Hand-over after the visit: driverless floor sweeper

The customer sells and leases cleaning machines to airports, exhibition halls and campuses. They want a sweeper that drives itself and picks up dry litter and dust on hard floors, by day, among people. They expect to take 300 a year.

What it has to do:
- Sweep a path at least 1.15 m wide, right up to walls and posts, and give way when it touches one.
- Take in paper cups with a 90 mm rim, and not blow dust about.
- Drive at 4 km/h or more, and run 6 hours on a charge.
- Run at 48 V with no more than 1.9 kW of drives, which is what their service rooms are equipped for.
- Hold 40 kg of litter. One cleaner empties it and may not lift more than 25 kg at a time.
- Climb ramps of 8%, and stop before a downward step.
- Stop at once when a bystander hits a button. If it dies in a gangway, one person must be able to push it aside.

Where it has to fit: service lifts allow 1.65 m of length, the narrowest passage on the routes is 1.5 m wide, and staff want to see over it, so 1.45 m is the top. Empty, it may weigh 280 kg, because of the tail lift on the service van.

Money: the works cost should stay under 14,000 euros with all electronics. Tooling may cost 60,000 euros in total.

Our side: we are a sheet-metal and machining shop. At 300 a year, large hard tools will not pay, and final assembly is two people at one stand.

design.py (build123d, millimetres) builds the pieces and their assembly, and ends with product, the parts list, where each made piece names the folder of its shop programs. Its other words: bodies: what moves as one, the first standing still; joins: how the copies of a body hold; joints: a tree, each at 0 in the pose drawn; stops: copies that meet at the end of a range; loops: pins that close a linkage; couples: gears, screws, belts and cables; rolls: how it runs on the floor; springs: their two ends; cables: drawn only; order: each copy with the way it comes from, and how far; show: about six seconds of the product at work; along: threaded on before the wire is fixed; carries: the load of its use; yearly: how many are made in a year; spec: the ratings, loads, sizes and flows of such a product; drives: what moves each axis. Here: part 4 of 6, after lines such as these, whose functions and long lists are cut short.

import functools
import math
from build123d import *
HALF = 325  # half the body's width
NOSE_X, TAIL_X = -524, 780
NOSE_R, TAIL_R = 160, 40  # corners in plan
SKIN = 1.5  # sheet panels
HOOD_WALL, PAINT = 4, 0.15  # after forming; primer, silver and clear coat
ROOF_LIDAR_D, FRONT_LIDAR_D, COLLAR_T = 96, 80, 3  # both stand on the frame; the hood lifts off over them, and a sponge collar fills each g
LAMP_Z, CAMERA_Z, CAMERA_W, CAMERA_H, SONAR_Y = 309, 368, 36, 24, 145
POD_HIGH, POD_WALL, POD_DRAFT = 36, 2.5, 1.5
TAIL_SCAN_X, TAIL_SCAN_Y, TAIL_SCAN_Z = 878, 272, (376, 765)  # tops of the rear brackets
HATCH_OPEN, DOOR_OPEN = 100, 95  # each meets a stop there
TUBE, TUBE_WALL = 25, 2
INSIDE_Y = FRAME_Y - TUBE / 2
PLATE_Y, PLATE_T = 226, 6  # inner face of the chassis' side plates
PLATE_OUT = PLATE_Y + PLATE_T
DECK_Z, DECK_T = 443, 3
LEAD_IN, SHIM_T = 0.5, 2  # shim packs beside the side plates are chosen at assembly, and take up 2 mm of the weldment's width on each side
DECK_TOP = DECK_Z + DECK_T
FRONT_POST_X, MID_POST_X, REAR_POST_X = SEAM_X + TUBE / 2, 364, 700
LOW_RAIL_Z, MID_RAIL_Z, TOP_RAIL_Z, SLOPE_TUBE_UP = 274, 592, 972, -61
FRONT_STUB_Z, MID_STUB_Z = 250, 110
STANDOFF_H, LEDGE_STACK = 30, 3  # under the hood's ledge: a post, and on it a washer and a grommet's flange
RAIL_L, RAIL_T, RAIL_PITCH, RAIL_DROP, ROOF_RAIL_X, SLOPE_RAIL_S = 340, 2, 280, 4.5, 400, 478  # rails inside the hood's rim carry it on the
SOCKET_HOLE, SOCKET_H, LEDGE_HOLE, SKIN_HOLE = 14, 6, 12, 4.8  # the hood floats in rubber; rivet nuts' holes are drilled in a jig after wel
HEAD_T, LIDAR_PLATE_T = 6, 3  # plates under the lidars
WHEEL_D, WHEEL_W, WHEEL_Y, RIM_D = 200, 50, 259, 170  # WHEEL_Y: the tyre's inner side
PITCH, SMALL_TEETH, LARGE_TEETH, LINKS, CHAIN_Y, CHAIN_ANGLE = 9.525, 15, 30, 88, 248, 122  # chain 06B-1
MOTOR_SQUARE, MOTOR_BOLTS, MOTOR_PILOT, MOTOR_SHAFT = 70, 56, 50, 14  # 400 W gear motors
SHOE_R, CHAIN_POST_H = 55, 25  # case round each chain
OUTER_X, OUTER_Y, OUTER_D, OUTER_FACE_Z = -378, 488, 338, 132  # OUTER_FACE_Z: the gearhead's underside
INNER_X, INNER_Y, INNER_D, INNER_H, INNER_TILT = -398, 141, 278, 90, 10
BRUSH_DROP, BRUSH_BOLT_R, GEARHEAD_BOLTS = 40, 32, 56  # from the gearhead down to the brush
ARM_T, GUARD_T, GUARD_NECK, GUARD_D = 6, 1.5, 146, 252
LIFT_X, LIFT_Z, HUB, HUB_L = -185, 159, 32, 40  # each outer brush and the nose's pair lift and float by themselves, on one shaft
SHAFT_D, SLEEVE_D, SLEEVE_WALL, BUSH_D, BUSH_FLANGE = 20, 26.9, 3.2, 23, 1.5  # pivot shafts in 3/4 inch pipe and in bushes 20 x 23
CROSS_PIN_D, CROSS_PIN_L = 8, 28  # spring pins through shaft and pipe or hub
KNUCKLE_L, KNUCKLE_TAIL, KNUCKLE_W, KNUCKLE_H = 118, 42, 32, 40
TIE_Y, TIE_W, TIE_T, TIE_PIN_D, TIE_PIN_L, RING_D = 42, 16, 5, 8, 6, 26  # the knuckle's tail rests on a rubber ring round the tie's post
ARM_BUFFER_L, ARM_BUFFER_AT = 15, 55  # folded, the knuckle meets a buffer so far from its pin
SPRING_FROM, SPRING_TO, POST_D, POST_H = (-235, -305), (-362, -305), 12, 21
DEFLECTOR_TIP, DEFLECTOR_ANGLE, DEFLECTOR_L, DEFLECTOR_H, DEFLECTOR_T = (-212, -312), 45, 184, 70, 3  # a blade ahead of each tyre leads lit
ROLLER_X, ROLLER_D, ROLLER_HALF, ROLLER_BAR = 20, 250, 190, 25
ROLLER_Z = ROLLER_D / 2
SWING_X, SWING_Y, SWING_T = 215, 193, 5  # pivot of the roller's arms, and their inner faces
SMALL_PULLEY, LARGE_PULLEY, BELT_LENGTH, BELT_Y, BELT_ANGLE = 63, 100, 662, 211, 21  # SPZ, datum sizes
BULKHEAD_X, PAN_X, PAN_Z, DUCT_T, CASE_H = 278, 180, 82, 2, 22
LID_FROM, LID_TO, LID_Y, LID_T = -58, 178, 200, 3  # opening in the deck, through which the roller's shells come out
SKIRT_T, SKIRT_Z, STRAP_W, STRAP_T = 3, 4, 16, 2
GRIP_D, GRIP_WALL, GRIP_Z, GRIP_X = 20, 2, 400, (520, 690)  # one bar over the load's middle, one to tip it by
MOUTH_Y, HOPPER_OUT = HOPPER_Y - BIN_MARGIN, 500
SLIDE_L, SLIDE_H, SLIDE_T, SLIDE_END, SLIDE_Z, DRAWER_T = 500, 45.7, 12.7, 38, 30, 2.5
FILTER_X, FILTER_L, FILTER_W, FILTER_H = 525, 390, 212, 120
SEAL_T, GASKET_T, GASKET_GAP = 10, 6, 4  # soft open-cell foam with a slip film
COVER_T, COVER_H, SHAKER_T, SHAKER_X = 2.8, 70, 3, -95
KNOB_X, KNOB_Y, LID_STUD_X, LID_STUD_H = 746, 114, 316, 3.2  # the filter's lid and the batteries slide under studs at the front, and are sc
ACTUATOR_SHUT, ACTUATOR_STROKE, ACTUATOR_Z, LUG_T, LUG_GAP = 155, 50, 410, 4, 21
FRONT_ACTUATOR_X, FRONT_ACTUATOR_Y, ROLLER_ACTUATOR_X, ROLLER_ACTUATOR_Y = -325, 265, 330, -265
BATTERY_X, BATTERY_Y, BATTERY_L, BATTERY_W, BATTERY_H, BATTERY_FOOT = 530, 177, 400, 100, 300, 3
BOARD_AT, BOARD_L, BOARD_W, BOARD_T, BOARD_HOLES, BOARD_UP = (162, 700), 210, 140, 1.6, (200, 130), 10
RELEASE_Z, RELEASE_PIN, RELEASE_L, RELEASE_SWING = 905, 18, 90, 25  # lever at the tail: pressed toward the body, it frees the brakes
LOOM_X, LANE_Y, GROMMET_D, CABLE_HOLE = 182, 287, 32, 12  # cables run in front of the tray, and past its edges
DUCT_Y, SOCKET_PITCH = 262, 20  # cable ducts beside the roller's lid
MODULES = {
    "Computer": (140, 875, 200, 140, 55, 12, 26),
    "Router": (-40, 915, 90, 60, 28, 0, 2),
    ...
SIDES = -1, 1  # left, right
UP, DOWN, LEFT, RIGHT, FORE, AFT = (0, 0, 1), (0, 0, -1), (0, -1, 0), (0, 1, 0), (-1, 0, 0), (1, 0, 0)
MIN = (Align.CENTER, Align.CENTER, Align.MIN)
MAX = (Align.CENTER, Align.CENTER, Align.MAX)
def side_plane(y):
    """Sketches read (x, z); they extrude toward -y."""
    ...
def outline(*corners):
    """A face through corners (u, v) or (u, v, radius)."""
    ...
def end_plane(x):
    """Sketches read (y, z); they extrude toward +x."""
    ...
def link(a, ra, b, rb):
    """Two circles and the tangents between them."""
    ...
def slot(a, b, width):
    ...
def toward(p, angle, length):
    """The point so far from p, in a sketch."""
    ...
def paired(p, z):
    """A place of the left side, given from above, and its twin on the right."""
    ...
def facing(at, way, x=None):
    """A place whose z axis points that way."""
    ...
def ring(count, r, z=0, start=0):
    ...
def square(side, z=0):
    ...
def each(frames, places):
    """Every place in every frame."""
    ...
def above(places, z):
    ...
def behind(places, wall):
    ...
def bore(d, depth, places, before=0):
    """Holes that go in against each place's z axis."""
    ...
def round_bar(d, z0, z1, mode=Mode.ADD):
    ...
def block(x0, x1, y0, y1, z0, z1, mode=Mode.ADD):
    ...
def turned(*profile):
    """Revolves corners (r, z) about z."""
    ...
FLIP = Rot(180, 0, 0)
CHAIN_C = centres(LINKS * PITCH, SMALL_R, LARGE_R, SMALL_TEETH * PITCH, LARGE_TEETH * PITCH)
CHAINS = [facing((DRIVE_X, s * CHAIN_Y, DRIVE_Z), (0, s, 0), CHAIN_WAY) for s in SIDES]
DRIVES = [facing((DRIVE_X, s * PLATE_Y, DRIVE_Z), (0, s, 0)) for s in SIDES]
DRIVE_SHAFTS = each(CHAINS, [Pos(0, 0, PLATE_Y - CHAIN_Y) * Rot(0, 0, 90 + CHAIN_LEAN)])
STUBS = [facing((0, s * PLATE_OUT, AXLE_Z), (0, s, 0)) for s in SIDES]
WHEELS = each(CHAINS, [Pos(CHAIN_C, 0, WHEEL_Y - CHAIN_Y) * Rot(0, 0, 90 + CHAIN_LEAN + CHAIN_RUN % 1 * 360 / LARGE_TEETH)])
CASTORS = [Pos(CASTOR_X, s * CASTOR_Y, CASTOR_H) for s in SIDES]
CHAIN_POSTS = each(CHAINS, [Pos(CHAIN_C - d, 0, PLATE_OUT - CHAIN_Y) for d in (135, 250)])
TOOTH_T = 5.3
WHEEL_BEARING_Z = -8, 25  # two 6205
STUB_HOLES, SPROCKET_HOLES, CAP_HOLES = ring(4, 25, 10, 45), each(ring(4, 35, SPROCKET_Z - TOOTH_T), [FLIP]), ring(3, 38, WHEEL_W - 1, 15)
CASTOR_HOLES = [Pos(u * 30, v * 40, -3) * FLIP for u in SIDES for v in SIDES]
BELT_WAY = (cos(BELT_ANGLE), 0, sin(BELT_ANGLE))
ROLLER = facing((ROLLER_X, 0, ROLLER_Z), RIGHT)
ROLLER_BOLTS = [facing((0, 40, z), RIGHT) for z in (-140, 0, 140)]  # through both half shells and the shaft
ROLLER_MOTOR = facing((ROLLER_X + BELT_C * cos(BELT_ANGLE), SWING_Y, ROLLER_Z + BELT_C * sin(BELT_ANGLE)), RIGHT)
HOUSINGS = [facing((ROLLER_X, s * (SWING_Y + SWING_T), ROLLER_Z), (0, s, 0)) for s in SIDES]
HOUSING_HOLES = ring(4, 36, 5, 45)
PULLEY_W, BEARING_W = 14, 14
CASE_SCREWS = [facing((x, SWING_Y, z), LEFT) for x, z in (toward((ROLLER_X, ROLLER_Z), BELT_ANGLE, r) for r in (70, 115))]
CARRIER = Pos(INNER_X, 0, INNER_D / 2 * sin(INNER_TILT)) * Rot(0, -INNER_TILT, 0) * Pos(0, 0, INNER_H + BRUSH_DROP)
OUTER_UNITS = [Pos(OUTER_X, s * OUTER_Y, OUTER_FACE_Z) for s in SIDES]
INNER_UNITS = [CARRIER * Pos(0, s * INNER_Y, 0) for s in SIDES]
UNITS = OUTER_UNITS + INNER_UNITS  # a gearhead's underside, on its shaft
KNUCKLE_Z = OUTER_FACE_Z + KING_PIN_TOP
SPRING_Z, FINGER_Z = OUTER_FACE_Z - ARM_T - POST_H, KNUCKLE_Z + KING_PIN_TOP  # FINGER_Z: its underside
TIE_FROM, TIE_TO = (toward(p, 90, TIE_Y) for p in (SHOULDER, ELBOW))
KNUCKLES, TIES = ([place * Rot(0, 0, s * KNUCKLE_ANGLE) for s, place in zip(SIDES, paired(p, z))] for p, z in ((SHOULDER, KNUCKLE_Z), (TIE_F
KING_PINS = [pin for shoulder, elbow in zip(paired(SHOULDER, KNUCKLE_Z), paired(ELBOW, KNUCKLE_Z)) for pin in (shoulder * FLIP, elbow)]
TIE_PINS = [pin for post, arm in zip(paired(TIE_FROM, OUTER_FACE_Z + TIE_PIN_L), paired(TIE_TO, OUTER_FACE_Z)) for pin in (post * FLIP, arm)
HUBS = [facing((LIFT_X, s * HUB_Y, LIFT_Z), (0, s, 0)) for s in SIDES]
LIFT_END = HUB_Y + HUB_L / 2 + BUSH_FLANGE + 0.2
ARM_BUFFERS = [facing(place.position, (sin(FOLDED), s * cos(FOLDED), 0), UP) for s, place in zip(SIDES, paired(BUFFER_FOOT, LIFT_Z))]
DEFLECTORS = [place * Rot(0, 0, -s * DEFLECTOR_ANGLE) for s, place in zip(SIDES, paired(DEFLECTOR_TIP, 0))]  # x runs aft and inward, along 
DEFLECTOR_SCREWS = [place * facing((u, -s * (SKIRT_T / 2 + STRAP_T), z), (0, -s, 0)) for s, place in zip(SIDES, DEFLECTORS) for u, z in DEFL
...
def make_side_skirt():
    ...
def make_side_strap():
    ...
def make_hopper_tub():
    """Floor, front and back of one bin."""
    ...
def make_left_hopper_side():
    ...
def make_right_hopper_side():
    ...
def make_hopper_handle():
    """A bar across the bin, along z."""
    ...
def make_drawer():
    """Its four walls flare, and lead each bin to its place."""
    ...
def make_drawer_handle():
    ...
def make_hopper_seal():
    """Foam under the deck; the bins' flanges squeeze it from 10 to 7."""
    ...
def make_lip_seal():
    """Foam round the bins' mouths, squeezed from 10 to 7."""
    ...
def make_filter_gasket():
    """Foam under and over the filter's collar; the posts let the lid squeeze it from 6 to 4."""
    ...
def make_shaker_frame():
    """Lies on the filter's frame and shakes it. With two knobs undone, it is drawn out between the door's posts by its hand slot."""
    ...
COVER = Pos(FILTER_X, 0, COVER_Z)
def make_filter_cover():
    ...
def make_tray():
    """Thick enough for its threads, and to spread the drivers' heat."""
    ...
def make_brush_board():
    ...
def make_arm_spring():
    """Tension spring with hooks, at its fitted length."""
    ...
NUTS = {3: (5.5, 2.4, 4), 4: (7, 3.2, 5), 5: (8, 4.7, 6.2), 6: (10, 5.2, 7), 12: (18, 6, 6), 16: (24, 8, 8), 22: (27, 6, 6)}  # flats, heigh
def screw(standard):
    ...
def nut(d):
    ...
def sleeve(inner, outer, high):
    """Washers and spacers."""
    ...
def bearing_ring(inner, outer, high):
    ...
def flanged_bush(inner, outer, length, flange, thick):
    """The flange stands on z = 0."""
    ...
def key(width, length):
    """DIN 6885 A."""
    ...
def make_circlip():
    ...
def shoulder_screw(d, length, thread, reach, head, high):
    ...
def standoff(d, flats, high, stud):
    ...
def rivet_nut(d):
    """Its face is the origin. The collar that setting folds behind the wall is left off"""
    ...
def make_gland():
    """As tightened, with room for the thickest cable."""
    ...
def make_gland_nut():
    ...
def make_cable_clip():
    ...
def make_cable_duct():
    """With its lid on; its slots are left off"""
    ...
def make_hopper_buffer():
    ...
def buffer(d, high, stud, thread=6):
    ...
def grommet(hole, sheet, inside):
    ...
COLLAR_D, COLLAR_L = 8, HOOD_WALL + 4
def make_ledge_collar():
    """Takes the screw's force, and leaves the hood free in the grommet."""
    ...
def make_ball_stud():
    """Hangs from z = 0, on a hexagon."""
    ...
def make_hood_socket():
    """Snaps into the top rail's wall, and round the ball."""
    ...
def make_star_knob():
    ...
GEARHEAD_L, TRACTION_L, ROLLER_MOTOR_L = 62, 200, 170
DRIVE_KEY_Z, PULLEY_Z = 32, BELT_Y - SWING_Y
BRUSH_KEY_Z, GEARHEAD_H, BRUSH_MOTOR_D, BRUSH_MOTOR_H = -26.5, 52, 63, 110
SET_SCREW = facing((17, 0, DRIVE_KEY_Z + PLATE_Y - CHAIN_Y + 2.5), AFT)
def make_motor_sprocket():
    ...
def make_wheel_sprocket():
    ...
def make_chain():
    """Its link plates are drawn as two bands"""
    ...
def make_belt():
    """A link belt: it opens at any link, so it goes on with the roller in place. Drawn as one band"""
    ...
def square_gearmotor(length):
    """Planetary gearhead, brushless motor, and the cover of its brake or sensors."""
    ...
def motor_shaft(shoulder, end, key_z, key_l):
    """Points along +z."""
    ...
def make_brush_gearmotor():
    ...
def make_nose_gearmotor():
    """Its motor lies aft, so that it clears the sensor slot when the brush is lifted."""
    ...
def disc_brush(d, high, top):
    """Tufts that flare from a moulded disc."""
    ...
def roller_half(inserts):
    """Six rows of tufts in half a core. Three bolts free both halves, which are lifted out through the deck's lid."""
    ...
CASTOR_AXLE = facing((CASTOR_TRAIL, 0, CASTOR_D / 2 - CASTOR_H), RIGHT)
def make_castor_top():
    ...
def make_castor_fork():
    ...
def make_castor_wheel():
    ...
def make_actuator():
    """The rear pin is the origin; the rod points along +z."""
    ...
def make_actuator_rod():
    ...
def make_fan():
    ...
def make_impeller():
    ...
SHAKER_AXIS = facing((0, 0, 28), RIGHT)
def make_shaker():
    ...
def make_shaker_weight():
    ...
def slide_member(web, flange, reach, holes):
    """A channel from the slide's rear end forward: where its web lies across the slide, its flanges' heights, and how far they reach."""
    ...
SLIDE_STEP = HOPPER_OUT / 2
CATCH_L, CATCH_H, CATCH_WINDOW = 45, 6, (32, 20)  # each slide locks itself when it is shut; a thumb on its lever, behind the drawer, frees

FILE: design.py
def make_slide_case():
    """Balls, cages and the lock-in catch's pawl are left off"""
    with BuildPart() as case:
        add(slide_member((0, SLIDE_WEB), (SLIDE_H / 2 - 1.5, SLIDE_H / 2), (0, 9), DRAWER_HOLES))
        block(-4, 0, SLIDE_WEB, 4.5, 7, 11)  # stops, out and in
        block(-SLIDE_L, 4 - SLIDE_L, SLIDE_WEB, 4.5, -11, -7)
        bore(4.5, SLIDE_WEB, SLIDE_HOLES)
    return case.part


def make_slide_middle():
    with BuildPart() as middle:
        add(slide_member((5.2, 6.5), (14, SLIDE_H / 2 - 1.6), (SLIDE_WEB + 0.1, 10), DRAWER_HOLES + SLIDE_HOLES))
        block(-SLIDE_STEP - 8, -SLIDE_STEP - 4, 2, 5.2, 7, 11)
        block(4 - SLIDE_L, 8 - SLIDE_L, 2, 5.2, -11, -7)
        block(-4, 0, 6.5, 10.5, 7, 11)
        block(-SLIDE_L, 4 - SLIDE_L, 6.5, 10.5, -11, -7)
    return middle.part


def make_slide_runner():
    with BuildPart() as runner:
        add(slide_member((SLIDE_T - SLIDE_WEB, SLIDE_T), (12.4, 13.9), (6.6, SLIDE_T), SLIDE_HOLES))
        block(-SLIDE_STEP - 8, -SLIDE_STEP - 4, 7, SLIDE_T, 7, 11)
        block(4 - SLIDE_L, 8 - SLIDE_L, 7, SLIDE_T, -11, -7)
        block(-CATCH_WINDOW[0], 0, 7, SLIDE_T, -CATCH_WINDOW[1] / 2, CATCH_WINDOW[1] / 2, Mode.SUBTRACT)
        block(-CATCH_L, 0, 7, SLIDE_T, -CATCH_H / 2, CATCH_H / 2)  # release lever
        with Locations(*DRAWER_HOLES):
            Cylinder(5, SLIDE_BOSS, align=MAX)
        bore(4.5, SLIDE_BOSS, DRAWER_HOLES)
    return runner.part


def make_filter():
    """Pleated polyester in a frame with a collar; one pleat in four is drawn"""
    with BuildPart() as panel:
        with BuildSketch(Plane.XY.offset(-3)):
            RectangleRounded(FILTER_L - 35, FILTER_W - 35, 2.5)
        extrude(amount=FILTER_H + 3)
        block(-FILTER_L / 2, FILTER_L / 2, -FILTER_W / 2, FILTER_W / 2, GASKET_GAP, FILTER_H - GASKET_GAP)
        with BuildSketch(side_plane(0)):
            x, pitch = 20 - FILTER_L / 2, (FILTER_L - 40) / 24
            for z, edge in ((FILTER_H + 2, FILTER_H + 10), (FILTER_H - 4, -10)):
                add(outline((x, edge), *[(x + k * pitch / 2, z - k % 2 * (FILTER_H - 2)) for k in range(49)], (-x, edge)))
        extrude(amount=FILTER_W / 2 - 20, both=True, mode=Mode.SUBTRACT)
        with BuildSketch(Plane.XY.offset(FILTER_H / 2)):  # pull handle
            with Locations((FILTER_L / 2 + 15, 0)):
                RectangleRounded(46, 110, 8)
                RectangleRounded(30, 94, 4, mode=Mode.SUBTRACT)
        extrude(amount=10)
    return panel.part


# ---------------------------------------------------------------- bought sensors, lamps and fittings
STEM = 14  # M12 x 1, behind a sensor or lamp


def scanner(d, high, seat_d, foot, cap, screw_d, holes):
    """A laser scanner, with its window between foot and cap."""
    r = d / 2
    with BuildPart() as piece:
        turned((0, 0), (seat_d / 2, 0), (seat_d / 2 + 1, 1.5), (r, 1.5), (r, foot), (r - 1.5, foot), (r - 1.5, high - cap), (r, high - cap), (r, high, 2), (0, high))
        bore(screw_d, 3 * screw_d, holes)
    return piece.part


ROOF_TAPS, FRONT_TAPS = (each([Pos(0, 0, HEAD_T)], holes) for holes in (ROOF_HOLES, FRONT_HOLES))
TAIL_TAPS, SONAR_TAPS = [Pos(s * 14, 0, 0) * FLIP for s in SIDES], each([Pos(0, 0, SKIN)], SONAR_HOLES)
LOW_TAPS = each([Pos(0, 0, -SKIN)], LOW_SCANNER_HOLES)


def make_low_scanner():
    with BuildPart() as piece:
        block(-42, 42, -17, 17, -36, 0)
        block(-25, 25, -13, 13, 0, 10)
        with Locations(Pos(0, 0, 10) * Rot(90, 0, 0)):
            Cylinder(25, 26)
        bore(3, 8, LOW_TAPS)
    return piece.part


def make_sonar():
    with BuildPart() as sonar:
        with BuildSketch():
            SlotOverall(46, 30)
        extrude(amount=20)
        turned((0, 20), (14, 20), (14, 34, 2), (10, 34), (10, 32), (0, 32))
        bore(3, 8, SONAR_TAPS)
    return sonar.part


def on_stem(*profile, stem=STEM):
    """A head from the panel up to its axis, on a threaded stem."""
    with BuildPart() as piece:
        turned((0, -stem), (6, -stem), (6, 0), *profile)
    return piece.part


def dome(d, high):
    return (d / 2, 0), (d / 2, high, 0.8 * high), (0, high)


def lens(d, high):
    return (d / 2, 0), (d / 2, high, 1), (d / 2 - 3, high), (d / 2 - 4, high - 1), (0, high - 1)


def make_amber_lamp():
    with BuildPart() as lamp:
        turned((0, -8), (22, -8), (22, 9, 8), (0, 9))
        with Locations(Pos(0, 0, -TAIL_R) * Rot(0, 90, 0)):  # its back fits the corner
            Cylinder(TAIL_R, 60, mode=Mode.SUBTRACT)
        round_bar(12, -STEM, 0)
    return lamp.part


def make_nose_camera():
    with BuildPart() as camera:
        block(-25, 25, -19, 19, -28, -SKIN)
        block(-37, 37, -6, 6, -SKIN - 2, -SKIN)
        bore(3.4, 5, CAMERA_HOLES)
        block(0.3 - CAMERA_W / 2, CAMERA_W / 2 - 0.3, 0.3 - CAMERA_H / 2, CAMERA_H / 2 - 0.3, -SKIN, -0.3)
    return camera.part


def make_display():
    with BuildPart() as display:
        with BuildSketch(Plane.XY.offset(-HOOD_WALL)):
            RectangleRounded(SCREEN_L + 24, SCREEN_W + 24, 20)
        extrude(amount=-14)
        with BuildSketch(Plane.XY.offset(-HOOD_WALL)):
            RectangleRounded(SCREEN_L - 2, SCREEN_W - 2, SCREEN_R)
        extrude(amount=HOOD_WALL - 1)
    return display.part


STOP_D, STOP_H, STOP_TRAVEL, STOP_STEM, STOP_DEEP, BODY_DEEP = 56, 42, 5, 20, 47, 42


def make_stop_body():
    with BuildPart() as body:
        turned((0, -STOP_STEM), (11, -STOP_STEM), (11, 0), (20, 0), (20, 14), (9.1, 14), (9.1, 2), (0, 2))
    return body.part


def make_stop_contacts():
    with BuildPart() as contacts:
        block(-15, 15, -19, 19, -STOP_DEEP, 6 - STOP_STEM)
        round_bar(22, -STOP_STEM, 0, Mode.SUBTRACT)
    return contacts.part


def make_stop_head():
    with BuildPart() as head:
        turned((0, 2 + STOP_TRAVEL), (9, 2 + STOP_TRAVEL), (9, 20), (21, 20), (21, STOP_TRAVEL + 1), (STOP_D / 2, STOP_TRAVEL + 1), (STOP_D / 2, STOP_H, 4), (0, STOP_H))
    return head.part


def make_isolator():
    with BuildPart() as switch:
        turned((0, -BODY_DEEP), (11, -BODY_DEEP), (11, 0), (24, 0), (24, 14, 3), (0, 14))
        block(-6, 6, -22, 22, 14, 34)
    return switch.part


def make_charge_socket():
    with BuildPart() as socket:
        turned((0, -BODY_DEEP), (11, -BODY_DEEP), (11, 0), (19, 0), (19, 4), (16, 4), (16, 22), (13, 22), (13, 8), (0, 8))
        bore(4, 8, ring(3, 6, 8))
    return socket.part


def make_release_body():
    with BuildPart() as body:
        turned((0, -BODY_DEEP), (11, -BODY_DEEP), (11, 0), (15, 0), (15, 4), (0, 4))
        for s in SIDES:  # cheeks, and the pin between them
            block(s * 4, s * 8, -7, 7, 0, RELEASE_PIN + 7)
        with Locations(facing((0, 0, RELEASE_PIN), AFT)):
            Cylinder(2.95, 16)
    return body.part


def make_release_lever():
    """Hangs from its pin, and stands off the body until it is pressed."""
    pin, way = (0, RELEASE_PIN), 180 - RELEASE_SWING
    with BuildPart() as lever:
        with BuildSketch(end_plane(-3.8)):
            add(link(pin, 7, toward(pin, way, 40), 5))
            with Locations(pin):
                Circle(3, mode=Mode.SUBTRACT)
        extrude(amount=7.6)
        with BuildSketch(end_plane(-13)):
            add(slot(toward(pin, way, 35), toward(pin, way, RELEASE_L), 10))
        extrude(amount=26)
    return lever.part


def make_reset_button():
    with BuildPart() as button:
        turned((0, -BODY_DEEP), (11, -BODY_DEEP), (11, 0), (15, 0), (15, 10), (11, 10), (11, 12, 1), (0, 12))
    return button.part


def make_latch():
    with BuildPart() as latch:
        with BuildSketch():
            with Locations((0, 21)):
                RectangleRounded(20, 78, 4)
        extrude(amount=3)
        round_bar(16, 0.1 - LATCH_GRIP, 0)
        round_bar(12.1, -LATCH_GRIP, 3, Mode.SUBTRACT)
    return latch.part


def make_latch_plug():
    with BuildPart() as plug:
        turned((0, -LATCH_GRIP), (6, -LATCH_GRIP), (6, 3.1), (8, 3.1), (8, 4.5), (0, 4.5))
        block(-4, 4, -4, 4, -LATCH_GRIP - 2.8, -LATCH_GRIP)
        block(-4, 4, -0.8, 0.8, -4, 5, Mode.SUBTRACT)  # key slot
        bore(5, 10, [Pos(0, 0, -LATCH_GRIP - 2.8) * FLIP])
    return plug.part


def hinge_leaf(s, holes):
    """The fixed leaf has the outer knuckles and the pin."""
    axis = Pos(0, 0, KNUCKLE_R) * Rot(90, 0, 0)
    with BuildPart() as leaf:
        block(s * (KNUCKLE_R + 0.5), s * 22, -26, 26, 0, LEAF_T)
        for y, length in ((-18, 16), (18, 16)) if s > 0 else ((0, 19.8),):
            block(0, s * 10, y - length / 2, y + length / 2, 0, LEAF_T)
            with Locations(Pos(0, y, 0) * axis):
                Cylinder(KNUCKLE_R, length)
        if s > 0:  # the heel that the other leaf meets
            with BuildSketch(side_plane(8)):
                back = toward((0, KNUCKLE_R), 180 - DOOR_OPEN + 90, KNUCKLE_R - LEAF_T)
                low, high = (toward(back, 180 - DOOR_OPEN, r) for r in (6, 16))
                add(outline((KNUCKLE_R + 0.5, 0), (14, 0), (14, LEAF_T), (high[0] + 4, high[1]), high, low, (KNUCKLE_R + 0.5, 7)))
            extrude(amount=16)
        with Locations(axis):
            Cylinder(2 if s > 0 else 2.05, 52, mode=Mode.ADD if s > 0 else Mode.SUBTRACT)
        bore(4.5, LEAF_T, holes)
    return leaf.part


BATTERY_POSTS = [Pos(140, y, BATTERY_H + 14) for y in (-28, 0, 28)]  # keyed plugs, reached from the door: plus, minus, CAN


def make_battery():
    end = BATTERY_L / 2
    with BuildPart() as battery:
        Box(BATTERY_L, BATTERY_W, BATTERY_H, align=MIN)
        fillet(battery.edges().filter_by(Axis.Z), 8)
        block(-end - 22, end + 22, -BATTERY_W / 2, BATTERY_W / 2, 0, BATTERY_FOOT)
        block(-60, 60, -6, 6, BATTERY_H, BATTERY_H + 34)  # handles, to lift it and to draw it out
        block(-48, 48, -6, 6, BATTERY_H, BATTERY_H + 26, Mode.SUBTRACT)
        block(end, end + 34, -6, 6, 60, 180)
        block(end, end + 26, -6, 6, 72, 168, Mode.SUBTRACT)
        with Locations(*BATTERY_POSTS):
            Cylinder(10, 14, align=MAX)
        bore(6.6, BATTERY_FOOT, BATTERY_HOLES)
        with BuildSketch():
            add([slot((p.X, p.Y), (p.X - 20, p.Y), 8.6) for p in (place.position for place in BATTERY_STUDS)])
        extrude(amount=BATTERY_FOOT, mode=Mode.SUBTRACT)
    return battery.part


def sockets(name):
    """One for each cable, in rows from the foot of a unit's front."""
    _, _, wide, high, deep, _, count = MODULES[name]
    across = min(count, int(wide // SOCKET_PITCH))
    return [Pos((k % across - (across - 1) / 2) * wide / across, 11 - high / 2 + k // across * SOCKET_PITCH, deep + 8) for k in range(count)]


def module(name):
    _, _, wide, high, deep, fins, _ = MODULES[name]
    with BuildPart() as unit:
        Box(wide, high, deep, align=MIN)
        fillet(unit.edges().filter_by(Axis.Z), 3)
        block(-12, 12, -high / 2 - 12, high / 2 + 12, 0, 2)
        if fins:
            low = sockets(name)[-1].position.Y + 16
            with Locations((0, (low + high / 2 - 4) / 2, deep)):
                with GridLocations(wide / fins, 1, fins, 1):
                    Box(3, high / 2 - 4 - low, 10, align=MIN)
        with Locations(*sockets(name)):
            Box(16, 14, 8, align=MAX)
        bore(4.5, 2, module_holes(name))
    return unit.part


# ---------------------------------------------------------------- where each copy stands; left before right
HERE = Location()
LIFT, SWING = facing((LIFT_X, 0, LIFT_Z), RIGHT), facing((SWING_X, 0, ROLLER_Z), RIGHT)
LUGS = [Pos(0, s * (LUG_GAP + LUG_T) / 2, 0) for s in SIDES]
PIN_L, POST_SLEEVE_L = 30, 28
PIN_ENDS = [facing((x, y, z), RIGHT if y > 0 else LEFT) * Pos(0, 0, LUG_GAP / 2 + LUG_T - PIN_L) for x, y, z in PINS]
BRUSH_SHAFTS = each(UNITS, [FLIP])
BRUSH_ENDS = each(BRUSH_SHAFTS, [Pos(0, 0, BRUSH_DROP)])
MOTOR_END = ROLLER_MOTOR * Pos(0, 0, PULLEY_Z + PULLEY_W / 2)
CAM_BACKS = each(LATCHES, [FLIP * Pos(0, 0, LATCH_GRIP + CAM_T)])
SPROCKETS = each(DRIVE_SHAFTS, [Pos(0, 0, CHAIN_Y - PLATE_Y)])
MOTOR_WASHERS = each(DRIVES, square(MOTOR_BOLTS, PLATE_T)) + each([ROLLER_MOTOR], square(MOTOR_BOLTS, SWING_T))
SPRING_ENDS = [[(x, -s * y, SPRING_Z) for x, y in (SPRING_TO, SPRING_FROM)] for s in SIDES]
AMBER_WALL = TAIL_R - math.sqrt((TAIL_R - SKIN) ** 2 - (NUTS[12][0] / 2) ** 2)  # the nut bridges the corner
CROSS_STRAPS = [FLAP_STRAP, REAR_STRAP]
ROLLER_TOP = ROLLER * Rot(0, 0, 180)
ROOF_FEET, SLOPE_FEET = each(RAILS[:2], RAIL_HOLES), each(RAILS[2:], RAIL_HOLES)
PANEL_UNITS = [ISOLATOR, CHARGE_SOCKET, RESET]


def over(z):
    """Turns a flat left piece over to the right."""
    return Pos(0, 0, z) * FLIP * Pos(0, 0, -z)


def keyed(places, z, floor=MOTOR_SHAFT / 2 - 3):
    return each(places, [facing((floor, 0, z), AFT, UP)])


def tubes(name, *shifts):
    return each(shifts, [tube_place(name)])


AT = {
    "Side plate": [HERE, Pos(0, PLATE_Y + PLATE_OUT, 0)],
    "Mouth cheek": [Pos(0, k * (PLATE_Y + MOUTH_Y) / 2, 0) for k in (0, 2, 1)],
    "Deflector arm": [place * Pos(0, s * (DEFLECTOR_T + DECK_T) / 2, 0) for s, place in zip(SIDES, DEFLECTORS)],
    **{name: tubes(name, HERE, ACROSS) for name in ("Front post", "Slope tube", "Top rail", "Mid post", "Rear post", "Low rail", "Mid rail")},
    **{name: tubes(name, HERE) for name in ("Tail tube", "Mast", "Stay", "Deck tube", "Stay tie")},
    "Rear rail": tubes("Rear rail", *each([HERE, ACROSS], [HERE, Pos(0, 0, MID_RAIL_Z - LOW_RAIL_Z)])),
    "Outrigger": tubes("Outrigger", *each([HERE, Pos(0, INSIDE_Y + PLATE_OUT, 0)], [HERE, Pos(MID_POST_X - FRONT_POST_X, 0, MID_STUB_Z - FRONT_STUB_Z)])),
    "Cross tube": tubes("Cross tube", HERE, Pos(0, 0, TOP_RAIL_Z - MID_RAIL_Z)),
    "Door post": tubes("Door post", HERE, HALF_TURN),
    "Mast head": [ROOF_LIDAR],
    "Stay head": [FRONT_LIDAR],

    "Actuator lug": each([Pos(*p) for p in PINS[:4]], LUGS),
    "Deck grommet": GROMMETS,
    "Shelf grommet": [SHELF_GROMMET],
    "Gland": ARM_GLANDS + BAY_GLANDS + [SHAKER_CABLE],
    "Gland nut": behind(ARM_GLANDS, DECK_T) + behind(BAY_GLANDS, DUCT_T) + behind([SHAKER_CABLE], COVER_T),
    "Cable clip": CLIPS,
    "Cable duct": [Pos(0, s * DUCT_Y, DECK_TOP) for s in SIDES],
    "Panel rivet nut": SEATS[4],
    "Rivet nut": SEATS[5],
    "Cable sleeve": above(POD_CABLES, -(HEAD_T + SKIN) / 2),
    "Post sleeve": above(each(TAIL_BRACKETS, [BRACKET_CABLE]), 1 - POST_SLEEVE_L),

    "Stub axle": STUBS,
    **{name: WHEELS for name in ("Wheel hub", "Tyre", "Wheel cap")},
    **{name: each(WHEELS, [Pos(0, 0, z) for z in WHEEL_BEARING_Z]) for name in ("Wheel bearing inner", "Wheel bearing outer")},
    "Bearing spacer": above(WHEELS, WHEEL_BEARING_Z[1] - SPACER_L),
    "Circlip": above(STUBS, STUB_CLIP),
    "Wheel sprocket": above(WHEELS, CHAIN_Y - WHEEL_Y),
    "Traction gearmotor": DRIVES,
    "Traction shaft": DRIVE_SHAFTS,
    "Drive key": keyed(DRIVE_SHAFTS, DRIVE_KEY_Z),
    "Motor sprocket": SPROCKETS,
    **{name: CHAINS for name in ("Chain", "Chain guard")},
    "Chain shoe": each(CHAINS, [HERE, Pos(CHAIN_C, 0, 0) * Rot(0, 0, 180)]),
    "Guard post": CHAIN_POSTS,
    "Motor washer": MOTOR_WASHERS,
    "Castor top": CASTORS,
    "Castor fork": CASTORS,
    "Castor wheel": each(CASTORS, [CASTOR_AXLE]),

    "Plate bush": [facing((x, s * y, z), (0, s * way, 0)) for x, y, z, way in ((LIFT_X, PLATE_OUT, LIFT_Z, 1), (SWING_X, PLATE_Y, ROLLER_Z, -1)) for s in SIDES],
    "Carrier bush": [facing((LIFT_X, s * CARRIER_Y, LIFT_Z), (0, s, 0)) for s in SIDES],
    "Shim": [facing((x, s * y, z), (0, s, 0)) for x, y, z in ((LIFT_X, PLATE_OUT + BUSH_FLANGE, LIFT_Z), (LIFT_X, PLATE_Y - SHIM_T, LIFT_Z), (SWING_X, PLATE_Y - BUSH_FLANGE - SHIM_T, ROLLER_Z)) for s in SIDES],
    "Lift shaft": [LIFT],
    "Cross pin": [Pos(*p) * FLIP * Pos(0, 0, -CROSS_PIN_L / 2) for p in CROSS_PINS],
    "Lift hub": HUBS,
    "Hub bush": each(HUBS, [HUB_BORE_AT, FLIP * HUB_BORE_AT]),
    "Finger": [HERE, over(FINGER_Z + ARM_T / 2)],
    "Lift lug": each([Pos(0, s * FRONT_ACTUATOR_Y, 0) for s in SIDES], LUGS),
    **{name: ARM_BUFFERS for name in ("Buffer tab", "Arm buffer")},
    "Knuckle": KNUCKLES,
    "Knuckle bush": each(KNUCKLES, KNUCKLE_BORES + behind(KNUCKLE_BORES, KNUCKLE_H)),
    "King pin": KING_PINS,
    "Tie": TIES,
    "Tie pin": TIE_PINS,
    "Tie post": TIE_PINS[::2],
    "Stop ring": paired(TIE_FROM, KNUCKLE_Z + 3 - RING_L / 2),
    "Arm post": each(paired(SPRING_FROM, OUTER_FACE_Z - ARM_T), [FLIP]),
    "Spring post": each(paired(SPRING_TO, FINGER_Z), [FLIP]),
    "Arm spring": [facing(a, tuple((Vector(b) - Vector(a)).normalized()), UP) * Pos(0, 0, POST_D / 2) for a, b in SPRING_ENDS],
    "Arm plate": [HERE, over(OUTER_FACE_Z - ARM_T / 2)],
    "End washer": above(KING_PINS, KING_PIN_END) + above([ROLLER], BELT_Y + PULLEY_W / 2) + above([LIFT], LIFT_END),
    "Brush guard": OUTER_UNITS,
    "Nose carrier": [CARRIER],
    "Carrier lug": each([CARRIER], LUGS),
    "Brush gearmotor": OUTER_UNITS,
    "Brush shaft": BRUSH_SHAFTS[:2],
    "Nose gearmotor": INNER_UNITS,
    "Nose shaft": BRUSH_SHAFTS[2:],
    "Brush key": keyed(UNITS, BRUSH_KEY_Z),
    "Brush hub": UNITS,
    "Shaft washer": BRUSH_ENDS + [MOTOR_END],
    "Outer brush": above(OUTER_UNITS, -BRUSH_DROP),
    "Nose brush": above(INNER_UNITS, -BRUSH_DROP),
    "Actuator": ACTUATORS,
    "Actuator pin": PIN_ENDS,
    "Actuator rod": [place * Pos(0, 0, out) for place, out in zip(ACTUATORS, ACTUATOR_OUT)],

    **{name: [SWING] for name in ("Swing shaft", "Swing tube")},
    "Swing lever": each([Pos(0, ROLLER_ACTUATOR_Y, 0)], LUGS),
    "Bearing housing": HOUSINGS,
    **{name: above(HOUSINGS, -BEARING_W) for name in ("Roller bearing inner", "Roller bearing outer")},
    **{name: [ROLLER] for name in ("Roller shaft", "Lower roller half")},
    "Upper roller half": [ROLLER_TOP],
    "Pulley key": keyed([ROLLER], PULLEY_KEY_Z, SHAFT_D / 2 - 3.5),
    "Roller pulley": above([ROLLER], BELT_Y),
    "Belt": [facing((ROLLER_X, BELT_Y, ROLLER_Z), RIGHT, BELT_WAY)],
    **{name: [ROLLER_MOTOR] for name in ("Roller gearmotor", "Roller motor shaft")},
    "Motor key": keyed([ROLLER_MOTOR], PULLEY_Z),
    "Motor pulley": above([ROLLER_MOTOR], PULLEY_Z),
    "Case spacer": behind(CASE_SCREWS, SWING_T),
    "Litter flap": [FLAP_STRAP],
    "Rear skirt": [REAR_STRAP],
    "Cross strap": CROSS_STRAPS,
    "Side skirt": [HERE, Pos(0, 2 * PLATE_OUT + SKIRT_T, 0)],
    "Side strap": [HERE, Pos(0, 2 * (PLATE_OUT + SKIRT_T) + STRAP_T, 0)],
    "Deflector": DEFLECTORS,
    "Deflector strap": [place * Pos(0, -s * (DEFLECTOR_T + STRAP_T) / 2, 0) for s, place in zip(SIDES, DEFLECTORS)],

    **{name: BINS for name in ("Hopper tub", "Left hopper side", "Right hopper side")},
    "Hopper handle": each(BINS, [facing((x, 0, GRIP_Z), RIGHT) for x in GRIP_X]),
    **{name: SLIDES for name in ("Slide case", "Slide middle", "Slide runner")},
    "Drawer": [DRAWER],
    "Drawer handle": [DRAWER * Pos(DRAWER_BACK, 0, SLIDE_Z)],
    "Hopper buffer": HOPPER_BUFFERS,
    "Hopper sensor": HOPPER_SENSORS,
    "Filter": [Pos(FILTER_X, 0, DECK_TOP)],
    "Filter gasket": [Pos(FILTER_X, 0, z) for z in (DECK_TOP, FILTER_TOP - GASKET_GAP)],
    "Filter post": FILTER_POSTS,
    "Star knob": KNOBS + LID_KNOBS,
    "Holding stud": LID_STUDS + each(BATTERIES, BATTERY_STUDS),
    "Filter cover": [COVER],
    **{name: [FAN] for name in ("Fan", "Impeller")},
    "Shaker": [SHAKER],
    "Shaker stud": above(each([SHAKER], SHAKER_HOLES), -4 - SHAKER_T),
    "Shaker weight": [SHAKER * SHAKER_AXIS],

    "Battery": BATTERIES,
    **{name: [place] for name, place in ON_TRAY.items()},
    "Brush board": [BOARD],
    "Board standoff": above(each([BOARD], BOARD_POSTS), -BOARD_UP),
    "Isolator": [ISOLATOR],
    "Charge socket": [CHARGE_SOCKET],
    "Reset button": [RESET],
    **{name: [RELEASE] for name in ("Release body", "Release lever")},
    "Ring nut": behind(PANEL_UNITS, DUCT_T) + behind([RELEASE], SKIN + TUBE) + behind(STOP_BUTTONS, HOOD_WALL),

    "Ledge standoff": above(LEDGE_SCREWS, -HOOD_WALL - LEDGE_STACK - STANDOFF_H),
    "Ledge collar": above(LEDGE_SCREWS, -HOOD_WALL - LEDGE_STACK),
    "Ledge grommet": LEDGE_SCREWS,
    "Ledge washer": above(LEDGE_SCREWS, LEDGE_STACK - 1),
    "Hood rail": RAILS,
    "Ball stud": ROOF_FEET,
    "Hood socket": HOOD_SOCKETS,
    "Hood buffer": each(SLOPE_FEET, [FLIP]),
    **{name: [DISPLAY_AT] for name in ("Window", "Display")},
    "Lidar plate": above([ROOF_LIDAR], -LIDAR_PLATE_T),
    "Roof lidar": [ROOF_LIDAR],
    "Roof collar": above([ROOF_LIDAR], -HEAD_T),
    "Front lidar": [FRONT_LIDAR],
    "Front collar": above([FRONT_LIDAR], -HEAD_T),
    "Antenna": above([ANTENNA], PAINT),
    "Port sensor": [PORT],
    **{name: STOP_BUTTONS for name in ("Stop body", "Stop head", "Stop contacts")},
    "Head lamp": [LAMP],
    "Nose camera": [CAMERA],
    "Camera stud": behind(each([CAMERA], CAMERA_HOLES), 0),
    "Low scanner": [LOW_SCANNER],
    "Sonar": SONARS,
    "Cliff sensor": CLIFF_SENSORS,
    "Arm bezel": [HERE, Pos(0, 2 * HALF + SKIN, 0)],
    "Amber lamp": AMBERS,
    "Pod camera": POD_CAMERAS,
    "Tail bracket": TAIL_BRACKETS,
    "Tail scanner": each(TAIL_BRACKETS, [Pos(TAIL_SCAN_X - TAIL_X, 0, -BRACKET_T) * FLIP]),
    "Hatch washer": HATCH_PINS[1:],
    "Hatch pivot": HATCH_PINS[:1] + above(HATCH_PINS[1:], 0.8) + [HATCH_PEG],
    **{name: HINGES for name in ("Fixed leaf", "Door leaf")},
    **{name: LATCHES for name in ("Latch", "Latch plug", "Latch cam")},
    "Cam washer": CAM_BACKS,
}

# Screws and nuts: the standard, and where they sit. Every screw in a drive, wheel or arm, and in the fan, goes in with
# medium thread locker, except those that hold wear parts; product has no word for it
SCREWS = {
    "Stub screw": ("ISO10642 M6x16", each(STUBS, STUB_HOLES)),
    "Sprocket screw": ("ISO7380 M5x16", each(WHEELS, SPROCKET_HOLES)),
    "Cap screw": ("ISO7380 M4x10", each(WHEELS, CAP_HOLES)),
    "Set screw": ("ISO4026 M5x8", each(SPROCKETS, [SET_SCREW])),
    "Motor screw": ("ISO7380 M6x16", above(MOTOR_WASHERS, 1.6)),
    "Castor screw": ("ISO4762 M8x12", each(CASTORS, CASTOR_HOLES)),
    "Gearhead screw": ("ISO4762 M5x16", behind(each(OUTER_UNITS, square(GEARHEAD_BOLTS)), ARM_T + GUARD_T) + behind(each(INNER_UNITS, square(GEARHEAD_BOLTS)), ARM_T)),
    "Shaft screw": ("ISO7380 M5x12", above(AT["Shaft washer"], 1.2)),
    "Brush screw": ("ISO4762 M6x20", each(UNITS, BRUSH_HOLES)),
    "Housing screw": ("ISO10642 M5x10", each(HOUSINGS, HOUSING_HOLES)),
    "End screw": ("ISO7380 M6x16", above(AT["End washer"], 1.5)),
    "Roller bolt": ("ISO4762 M6x70", each([ROLLER_TOP], ROLLER_BOLTS)),
    "Case screw": ("ISO10642 M4x30", CASE_SCREWS),
    "Guard screw": ("ISO7380 M5x10", above(CHAIN_POSTS, CHAIN_POST_H + SKIN)),
    "Bay screw": ("ISO7380 M5x8", BAY_SCREWS),
    "Clip screw": ("ISO7380 M4x12", above(CLIP_SEATS, 2 * CLIP_T)),
    "Pan screw": ("ISO4762 M4x10", PAN_SCREWS),
    "Strap screw": ("ISO7380 M4x10", each(CROSS_STRAPS, STRAP_HOLES) + SKIRT_SCREWS),
    "Deflector screw": ("ISO7380 M4x10", DEFLECTOR_SCREWS),
    "Slide screw": ("ISO7380 M4x8", each(SLIDES, SLIDE_HOLES)),
    "Drawer screw": ("ISO7380 M4x6", each(SLIDES, DRAWER_HOLES)),
    "Fan screw": ("ISO4762 M5x10", each([FAN], FAN_HOLES)),
    "Battery screw": ("ISO4762 M6x10", each(BATTERIES, BATTERY_HOLES)),
    "Tray screw": ("ISO4762 M5x16", TRAY_SCREWS),
    "Unit screw": ("ISO4762 M4x8", MODULE_SCREWS),
    "Board screw": ("ISO4762 M3x6", above(each([BOARD], BOARD_POSTS), BOARD_T)),
    "Roof lidar screw": ("ISO4762 M5x16", each([ROOF_LIDAR], ROOF_HOLES)),
    "Front lidar screw": ("ISO4762 M4x16", each([FRONT_LIDAR], FRONT_HOLES)),
    "Ledge screw": ("ISO7380 M5x20", above(LEDGE_SCREWS, LEDGE_STACK)),
    "Slot screw": ("ISO7380 M3x8", each([LOW_SCANNER], LOW_SCANNER_HOLES) + each(SONARS, SONAR_HOLES)),
    "Nose screw": ("ISO4762 M4x8", NOSE_SCREWS),
    "Panel screw": ("ISO7380 M4x10", PANEL_SCREWS),
    "Corner screw": ("ISO7380 M4x10", CORNER_SCREWS),
    "Bezel screw": ("ISO7380 M3x5", BEZEL_SCREWS),
    "Pod screw": ("TAPPING 3.5x9.5", POD_SCREWS),
    "Bracket screw": ("ISO7380 M5x20", each(TAIL_BRACKETS, BRACKET_HOLES)),
    "Scanner screw": ("ISO7380 M3x12", each(TAIL_BRACKETS, SCANNER_HOLES)),
    "Hinge screw": ("ISO7380 M4x12", each(HINGES, FIXED_HOLES)),
    "Door screw": ("ISO7380 M4x10", each(HINGES, MOVING_HOLES)),
    "Cam screw": ("ISO7380 M5x10", above(CAM_BACKS, 1)),
}
NUT_PLACES = {
    "Deck nut": ("CLINCH M6", behind(each(BATTERIES, BATTERY_STUDS) + FILTER_POSTS, DECK_T) + behind(each(BATTERIES, BATTERY_HOLES), BATTERY_FOOT + DECK_T) + behind(LID_KNOBS, LID_T + DECK_T)),
    "Sheet nut": ("CLINCH M4", behind(each(CROSS_STRAPS, STRAP_HOLES), STRAP_T + SKIRT_T + DUCT_T)),
    "Pan nut": ("CLINCH M4", behind(PAN_SCREWS, 2 * DUCT_T)),
    "Nose nut": ("CLINCH M4", behind(NOSE_HOLES, TUBE + SKIN)),
    "Rail nut": ("ISO7040 M5", above(ROOF_FEET + SLOPE_FEET, RAIL_T)),
    "Bezel nut": ("CLINCH M3", behind(BEZEL_SCREWS, 2 * SKIN)),
    "Shaker nut": ("ISO10511 M4", each([SHAKER], SHAKER_HOLES)),
    "Camera nut": ("ISO10511 M3", above(AT["Camera stud"], SKIN + 2)),
    "Pin nut": ("ISO7040 M5", behind(PIN_ENDS, 0)),
    "Door nut": ("ISO10511 M4", behind(SCREWS["Door screw"][1], LEAF_T + SKIN)),
    "Stem nut": ("ISO4035 M12x1", behind([LAMP], SKIN) + behind([ANTENNA, PORT], HOOD_WALL) + behind(AMBERS, AMBER_WALL) + behind(POD_CAMERAS, POD_WALL)),
    "Sensor nut": ("ISO4035 M12x1", behind(HOPPER_SENSORS, DUCT_T) + behind(CLIFF_SENSORS, SKIN)),
    "Latch nut": ("ISO4035 M16x1.5", behind(LATCHES, SKIN)),
}
AT.update({name: places for name, (_, places) in (SCREWS | NUT_PLACES).items()})


def places(name):
    return AT.get(name, [HERE])


def copies(name, piece):
    return [place * piece for place in places(name)]


def screws(name):
    return copies(name, screw(SCREWS[name][0]))


if __name__ == "__main__":
    assembly = Compound(children=[
        *copies("Side plate", make_side_plate()),  # Side plate
        *copies("Deck", make_deck()),  # Deck
        *copies("Scroll", make_scroll()),  # Scroll
        *copies("Bulkhead", make_bulkhead()),  # Bulkhead
        *copies("Mouth cheek", make_mouth_cheek()),  # Mouth cheek
        *copies("Castor plate", make_castor_plate()),  # Castor plate
        *copies("Deflector arm", make_deflector_arm()),  # Deflector arm
        *copies("Outrigger", make_outrigger()),  # Outrigger
        *copies("Front post", make_front_post()),  # Front post
        *copies("Mid post", make_mid_post()),  # Mid post
        *copies("Rear post", make_rear_post()),  # Rear post
        *copies("Door post", make_door_post()),  # Door post
        *copies("Slope tube", make_slope_tube()),  # Slope tube
        *copies("Top rail", make_top_rail()),  # Top rail
        *copies("Low rail", make_low_rail()),  # Low rail
        *copies("Mid rail", make_mid_rail()),  # Mid rail
        *copies("Rear rail", make_rear_rail()),  # Rear rail
        *copies("Cross tube", make_cross_tube()),  # Cross tube
        *copies("Tail tube", make_tail_tube()),  # Tail tube
        *copies("Mast", make_mast()),  # Mast
        *copies("Mast head", make_mast_head()),  # Mast head
        *copies("Stay", make_stay()),  # Stay
        *copies("Stay head", make_stay_head()),  # Stay head
        *copies("Deck tube", make_deck_tube()),  # Deck tube
        *copies("Stay tie", make_stay_tie()),  # Stay tie
        *copies("Actuator lug", make_actuator_lug()),  # Actuator lug
        *copies("Hatch lug", make_hatch_lug()),  # Hatch lug
        *copies("Service panel", make_service_panel()),  # Service panel
        *copies("Gland cover", make_gland_cover()),  # Gland cover
        *copies("Belt cover", make_belt_cover()),  # Belt cover
        *copies("Roller lid", make_roller_lid()),  # Roller lid
        *copies("Lid guide", make_lid_guide()),  # Lid guide
        *copies("Stub axle", make_stub_axle()),  # Stub axle
        *copies("Wheel hub", make_wheel_hub()),  # Wheel hub
        *copies("Bearing spacer", make_bearing_spacer()),  # Bearing spacer
        *copies("Tyre", make_tyre()),  # Tyre
        *copies("Wheel cap", make_wheel_cap()),  # Wheel cap
        *copies("Chain shoe", make_chain_shoe()),  # Chain shoe
        *copies("Chain guard", make_chain_guard()),  # Chain guard
        *copies("Lift shaft", make_lift_shaft()),  # Lift shaft
        *copies("Lift hub", make_lift_hub()),  # Lift hub
        *copies("Lift lug", make_lift_lug()),  # Lift lug
        *copies("Knuckle", make_knuckle()),  # Knuckle
        *copies("Finger", make_finger()),  # Finger
        *copies("Buffer tab", make_buffer_tab()),  # Buffer tab
        *copies("Arm spring", make_arm_spring()),  # Arm spring
        *copies("Arm plate", make_arm_plate()),  # Arm plate
        *copies("King pin", make_king_pin()),  # King pin
        *copies("Arm post", make_arm_post()),  # Arm post
        *copies("Spring post", make_spring_post()),  # Spring post
        *copies("Tie post", make_tie_post()),  # Tie post
        *copies("Tie", make_tie()),  # Tie
        *copies("Brush guard", make_brush_guard()),  # Brush guard
        *copies("Nose carrier", make_nose_carrier()),  # Nose carrier
        *copies("Carrier lug", make_carrier_lug()),  # Carrier lug
        *copies("Brush hub", make_brush_hub()),  # Brush hub
        *copies("Swing shaft", make_swing_shaft()),  # Swing shaft
        *copies("Swing tube", make_swing_tube()),  # Swing tube
        *copies("Swing lever", make_swing_lever()),  # Swing lever
        *copies("Drive arm", make_drive_arm()),  # Drive arm
        *copies("Idler arm", make_idler_arm()),  # Idler arm
        *copies("Baffle", make_baffle()),  # Baffle
        *copies("Belt hoop", make_belt_hoop()),  # Belt hoop
        *copies("Belt lid", make_belt_lid()),  # Belt lid
        *copies("Bearing housing", make_bearing_housing()),  # Bearing housing
        *copies("Roller shaft", make_roller_shaft()),  # Roller shaft
        *copies("Roller pulley", make_roller_pulley()),  # Roller pulley
        *copies("Motor pulley", make_motor_pulley()),  # Motor pulley
        *copies("Belly pan", make_belly_pan()),  # Belly pan
        *copies("Litter flap", make_litter_flap()),  # Litter flap
        *copies("Rear skirt", make_rear_skirt()),  # Rear skirt
        *copies("Cross strap", make_cross_strap()),  # Cross strap
        *copies("Side skirt", make_side_skirt()),  # Side skirt
        *copies("Side strap", make_side_strap()),  # Side strap
        *copies("Deflector", make_deflector()),  # Deflector
        *copies("Deflector strap", make_deflector_strap()),  # Deflector strap
        *copies("Hopper tub", make_hopper_tub()),  # Hopper tub
        *copies("Left hopper side", make_left_hopper_side()),  # Left hopper side
        *copies("Right hopper side", make_right_hopper_side()),  # Right hopper side
        *copies("Hopper handle", make_hopper_handle()),  # Hopper handle
        *copies("Drawer", make_drawer()),  # Drawer
        *copies("Drawer handle", make_drawer_handle()),  # Drawer handle
        *copies("Hopper seal", make_hopper_seal()),  # Hopper seal
        *copies("Lip seal", make_lip_seal()),  # Lip seal
        *copies("Filter gasket", make_filter_gasket()),  # Filter gasket
        *copies("Shaker frame", make_shaker_frame()),  # Shaker frame
        *copies("Filter cover", make_filter_cover()),  # Filter cover
        *copies("Tray", make_tray()),  # Tray
        *copies("Brush board", make_brush_board()),  # Brush board
        *copies("Hood", make_hood()),  # Hood
        *copies("Hood rail", make_hood_rail()),  # Hood rail
        *copies("Window", make_window()),  # Window
        *copies("Lidar plate", make_lidar_plate()),  # Lidar plate
        *copies("Nose", make_nose()),  # Nose
        *copies("Nose shelf", make_nose_shelf()),  # Nose shelf

        *copies("Slot liner", make_slot_liner()),  # Slot liner
        *copies("Left panel", make_left_panel()),  # Left panel
        *copies("Right panel", make_right_panel()),  # Right panel
        *copies("Arm bezel", make_arm_bezel()),  # Arm bezel
        *copies("Left corner", make_left_corner()),  # Left corner
        *copies("Right corner", make_right_corner()),  # Right corner
        *copies("Hatch", make_hatch()),  # Hatch
        *copies("Left pod", make_left_pod()),  # Left pod
        *copies("Right pod", make_right_pod()),  # Right pod
        *copies("Rear door", make_rear_door()),  # Rear door
        *copies("Latch cam", make_latch_cam()),  # Latch cam
        *copies("Tail bracket", make_tail_bracket()),  # Tail bracket
        *copies("Light strip", make_light_strip()),  # Light strip
        *copies("Wheel bearing inner", bearing_ring(25, 33.6, 15)),  # Wheel bearing inner
        *copies("Wheel bearing outer", bearing_ring(33.7, 52, 15)),  # Wheel bearing outer
        *copies("Circlip", make_circlip()),  # Circlip
        *copies("Wheel sprocket", make_wheel_sprocket()),  # Wheel sprocket
        *copies("Motor sprocket", make_motor_sprocket()),  # Motor sprocket
        *copies("Chain", make_chain()),  # Chain
        *copies("Guard post", standoff(5, 8, CHAIN_POST_H, PLATE_T)),  # Guard post
        *copies("Traction gearmotor", square_gearmotor(TRACTION_L)),  # Traction gearmotor
        *copies("Traction shaft", motor_shaft(CHAIN_Y - PLATE_Y - TOOTH_T / 2, 44, DRIVE_KEY_Z, 20)),  # Traction shaft
        *copies("Drive key", key(5, 20)),  # Drive key
        *copies("Motor washer", sleeve(6.4, 12, 1.6)),  # Motor washer
        *copies("Castor top", make_castor_top()),  # Castor top
        *copies("Castor fork", make_castor_fork()),  # Castor fork
        *copies("Castor wheel", make_castor_wheel()),  # Castor wheel
        *copies("Plate bush", flanged_bush(SHAFT_D, BUSH_D, 7, 30, BUSH_FLANGE)),  # Plate bush
        *copies("Carrier bush", flanged_bush(SHAFT_D, BUSH_D, 7, 30, BUSH_FLANGE)),  # Carrier bush
        *copies("Knuckle bush", flanged_bush(SHAFT_D, BUSH_D, 11.5, 30, BUSH_FLANGE)),  # Knuckle bush
        *copies("Hub bush", flanged_bush(SHAFT_D, BUSH_D, 11.5, 30, BUSH_FLANGE)),  # Hub bush
        *copies("Shim", sleeve(SHAFT_D + 0.2, 28, SHIM_T)),  # Shim
        *copies("Tie pin", shoulder_screw(TIE_PIN_D, TIE_PIN_L, 6, 6, 13, 4)),  # Tie pin
        *copies("Stop ring", sleeve(SHAFT_D - 0.4, RING_D, RING_L)),  # Stop ring
        *copies("Arm buffer", buffer(20, ARM_BUFFER_L, 6)),  # Arm buffer
        *copies("Brush gearmotor", make_brush_gearmotor()),  # Brush gearmotor
        *copies("Brush shaft", motor_shaft(-BRUSH_HUB[0][1], BRUSH_DROP - 0.5, -BRUSH_KEY_Z, 20)),  # Brush shaft
        *copies("Nose gearmotor", make_nose_gearmotor()),  # Nose gearmotor
        *copies("Nose shaft", motor_shaft(-BRUSH_HUB[0][1], BRUSH_DROP - 0.5, -BRUSH_KEY_Z, 20)),  # Nose shaft
        *copies("Brush key", key(5, 20)),  # Brush key
        *copies("Shaft washer", sleeve(5.3, 20, 1.2)),  # Shaft washer
        *copies("Outer brush", disc_brush(OUTER_D, OUTER_FACE_Z - BRUSH_DROP, 138)),  # Outer brush
        *copies("Nose brush", disc_brush(INNER_D, INNER_H, 120)),  # Nose brush
        *copies("Actuator", make_actuator()),  # Actuator
        *copies("Actuator rod", make_actuator_rod()),  # Actuator rod
        *copies("Roller bearing inner", bearing_ring(20, 28.6, BEARING_W)),  # Roller bearing inner
        *copies("Roller bearing outer", bearing_ring(28.7, 47, BEARING_W)),  # Roller bearing outer
        *copies("Lower roller half", roller_half(True)),  # Lower roller half
        *copies("Upper roller half", roller_half(False)),  # Upper roller half
        *copies("Pulley key", key(6, PULLEY_KEY_L)),  # Pulley key
        *copies("End washer", sleeve(6.4, 25, 1.5)),  # End washer
        *copies("Belt", make_belt()),  # Belt
        *copies("Case spacer", sleeve(4.3, 8, CASE_H)),  # Case spacer
        *copies("Roller gearmotor", square_gearmotor(ROLLER_MOTOR_L)),  # Roller gearmotor
        *copies("Roller motor shaft", motor_shaft(PULLEY_Z - PULLEY_W / 2, PULLEY_Z + PULLEY_W / 2 - 0.5, PULLEY_Z, 12)),  # Roller motor shaft
        *copies("Motor key", key(5, 12)),  # Motor key
        *copies("Hopper buffer", make_hopper_buffer()),  # Hopper buffer
        *copies("Slide case", make_slide_case()),  # Slide case
        *copies("Slide middle", make_slide_middle()),  # Slide middle
        *copies("Slide runner", make_slide_runner()),  # Slide runner
        *copies("Hopper sensor", on_stem((9, 0), (9, 3), (0, 3), stem=30)),  # Hopper sensor
        *copies("Filter", make_filter()),  # Filter
        *copies("Filter post", standoff(6, 10, FILTER_H, 7)),  # Filter post
        *copies("Holding stud", shoulder_screw(8, LID_STUD_H, 6, 7, 13, 4)),  # Holding stud
        *copies("Star knob", make_star_knob()),  # Star knob
        *copies("Fan", make_fan()),  # Fan
        *copies("Impeller", make_impeller()),  # Impeller
        *copies("Shaker", make_shaker()),  # Shaker
        *copies("Shaker weight", make_shaker_weight()),  # Shaker weight
        *copies("Battery", make_battery()),  # Battery
        *copies("Computer", module("Computer")),  # Computer
        *copies("Router", module("Router")),  # Router
        *copies("Stop relay", module("Stop relay")),  # Stop relay
        *copies("Fuse box", module("Fuse box")),  # Fuse box
        *copies("Contactor", module("Contactor")),  # Contactor
        *copies("Converter", module("Converter")),  # Converter
        *copies("Traction driver", module("Traction driver")),  # Traction driver
        *copies("Roller driver", module("Roller driver")),  # Roller driver
        *copies("Rivet nut", rivet_nut(5)),  # Rivet nut
        *copies("Panel rivet nut", rivet_nut(4)),  # Panel rivet nut
        *copies("Board standoff", standoff(3, 5.5, BOARD_UP, 6)),  # Board standoff
        *copies("Isolator", make_isolator()),  # Isolator
        *copies("Charge socket", make_charge_socket()),  # Charge socket
        *copies("Reset button", make_reset_button()),  # Reset button
        *copies("Release body", make_release_body()),  # Release body
        *copies("Release lever", make_release_lever()),  # Release lever
        *copies("Ring nut", nut(22)),  # Ring nut
        *copies("Deck grommet", grommet(GROMMET_D, DECK_T, GROMMET_D - 6)),  # Deck grommet
        *copies("Shelf grommet", grommet(GROMMET_D, SKIN, GROMMET_D - 6)),  # Shelf grommet
        *copies("Gland", make_gland()),  # Gland
        *copies("Gland nut", make_gland_nut()),  # Gland nut
        *copies("Cable duct", make_cable_duct()),  # Cable duct
        *copies("Cable clip", make_cable_clip()),  # Cable clip
        *copies("Cable sleeve", sleeve(7, CABLE_HOLE + 0.3, HEAD_T)),  # Cable sleeve
        *copies("Post sleeve", sleeve(7, CABLE_HOLE + 0.3, POST_SLEEVE_L)),  # Post sleeve
        *copies("Ledge standoff", standoff(5, 8, STANDOFF_H, 10)),  # Ledge standoff
        *copies("Ledge grommet", grommet(LEDGE_HOLE, HOOD_WALL, COLLAR_D - 0.2)),  # Ledge grommet
        *copies("Ledge collar", make_ledge_collar()),  # Ledge collar
        *copies("Ledge washer", sleeve(5.3, 15, 1)),  # Ledge washer
        *copies("Ball stud", make_ball_stud()),  # Ball stud
        *copies("Hood socket", make_hood_socket()),  # Hood socket
        *copies("Hood buffer", buffer(20, 50, 10, 5)),  # Hood buffer
        *copies("Display", make_display()),  # Display
        *copies("Roof lidar", scanner(ROOF_LIDAR_D, 97, 84, 24, 16, 5, ROOF_TAPS)),  # Roof lidar
        *copies("Roof collar", sleeve(ROOF_LIDAR_D + 0.1, ROOF_LIDAR_D + 2 * COLLAR_T, HEAD_T)),  # Roof collar
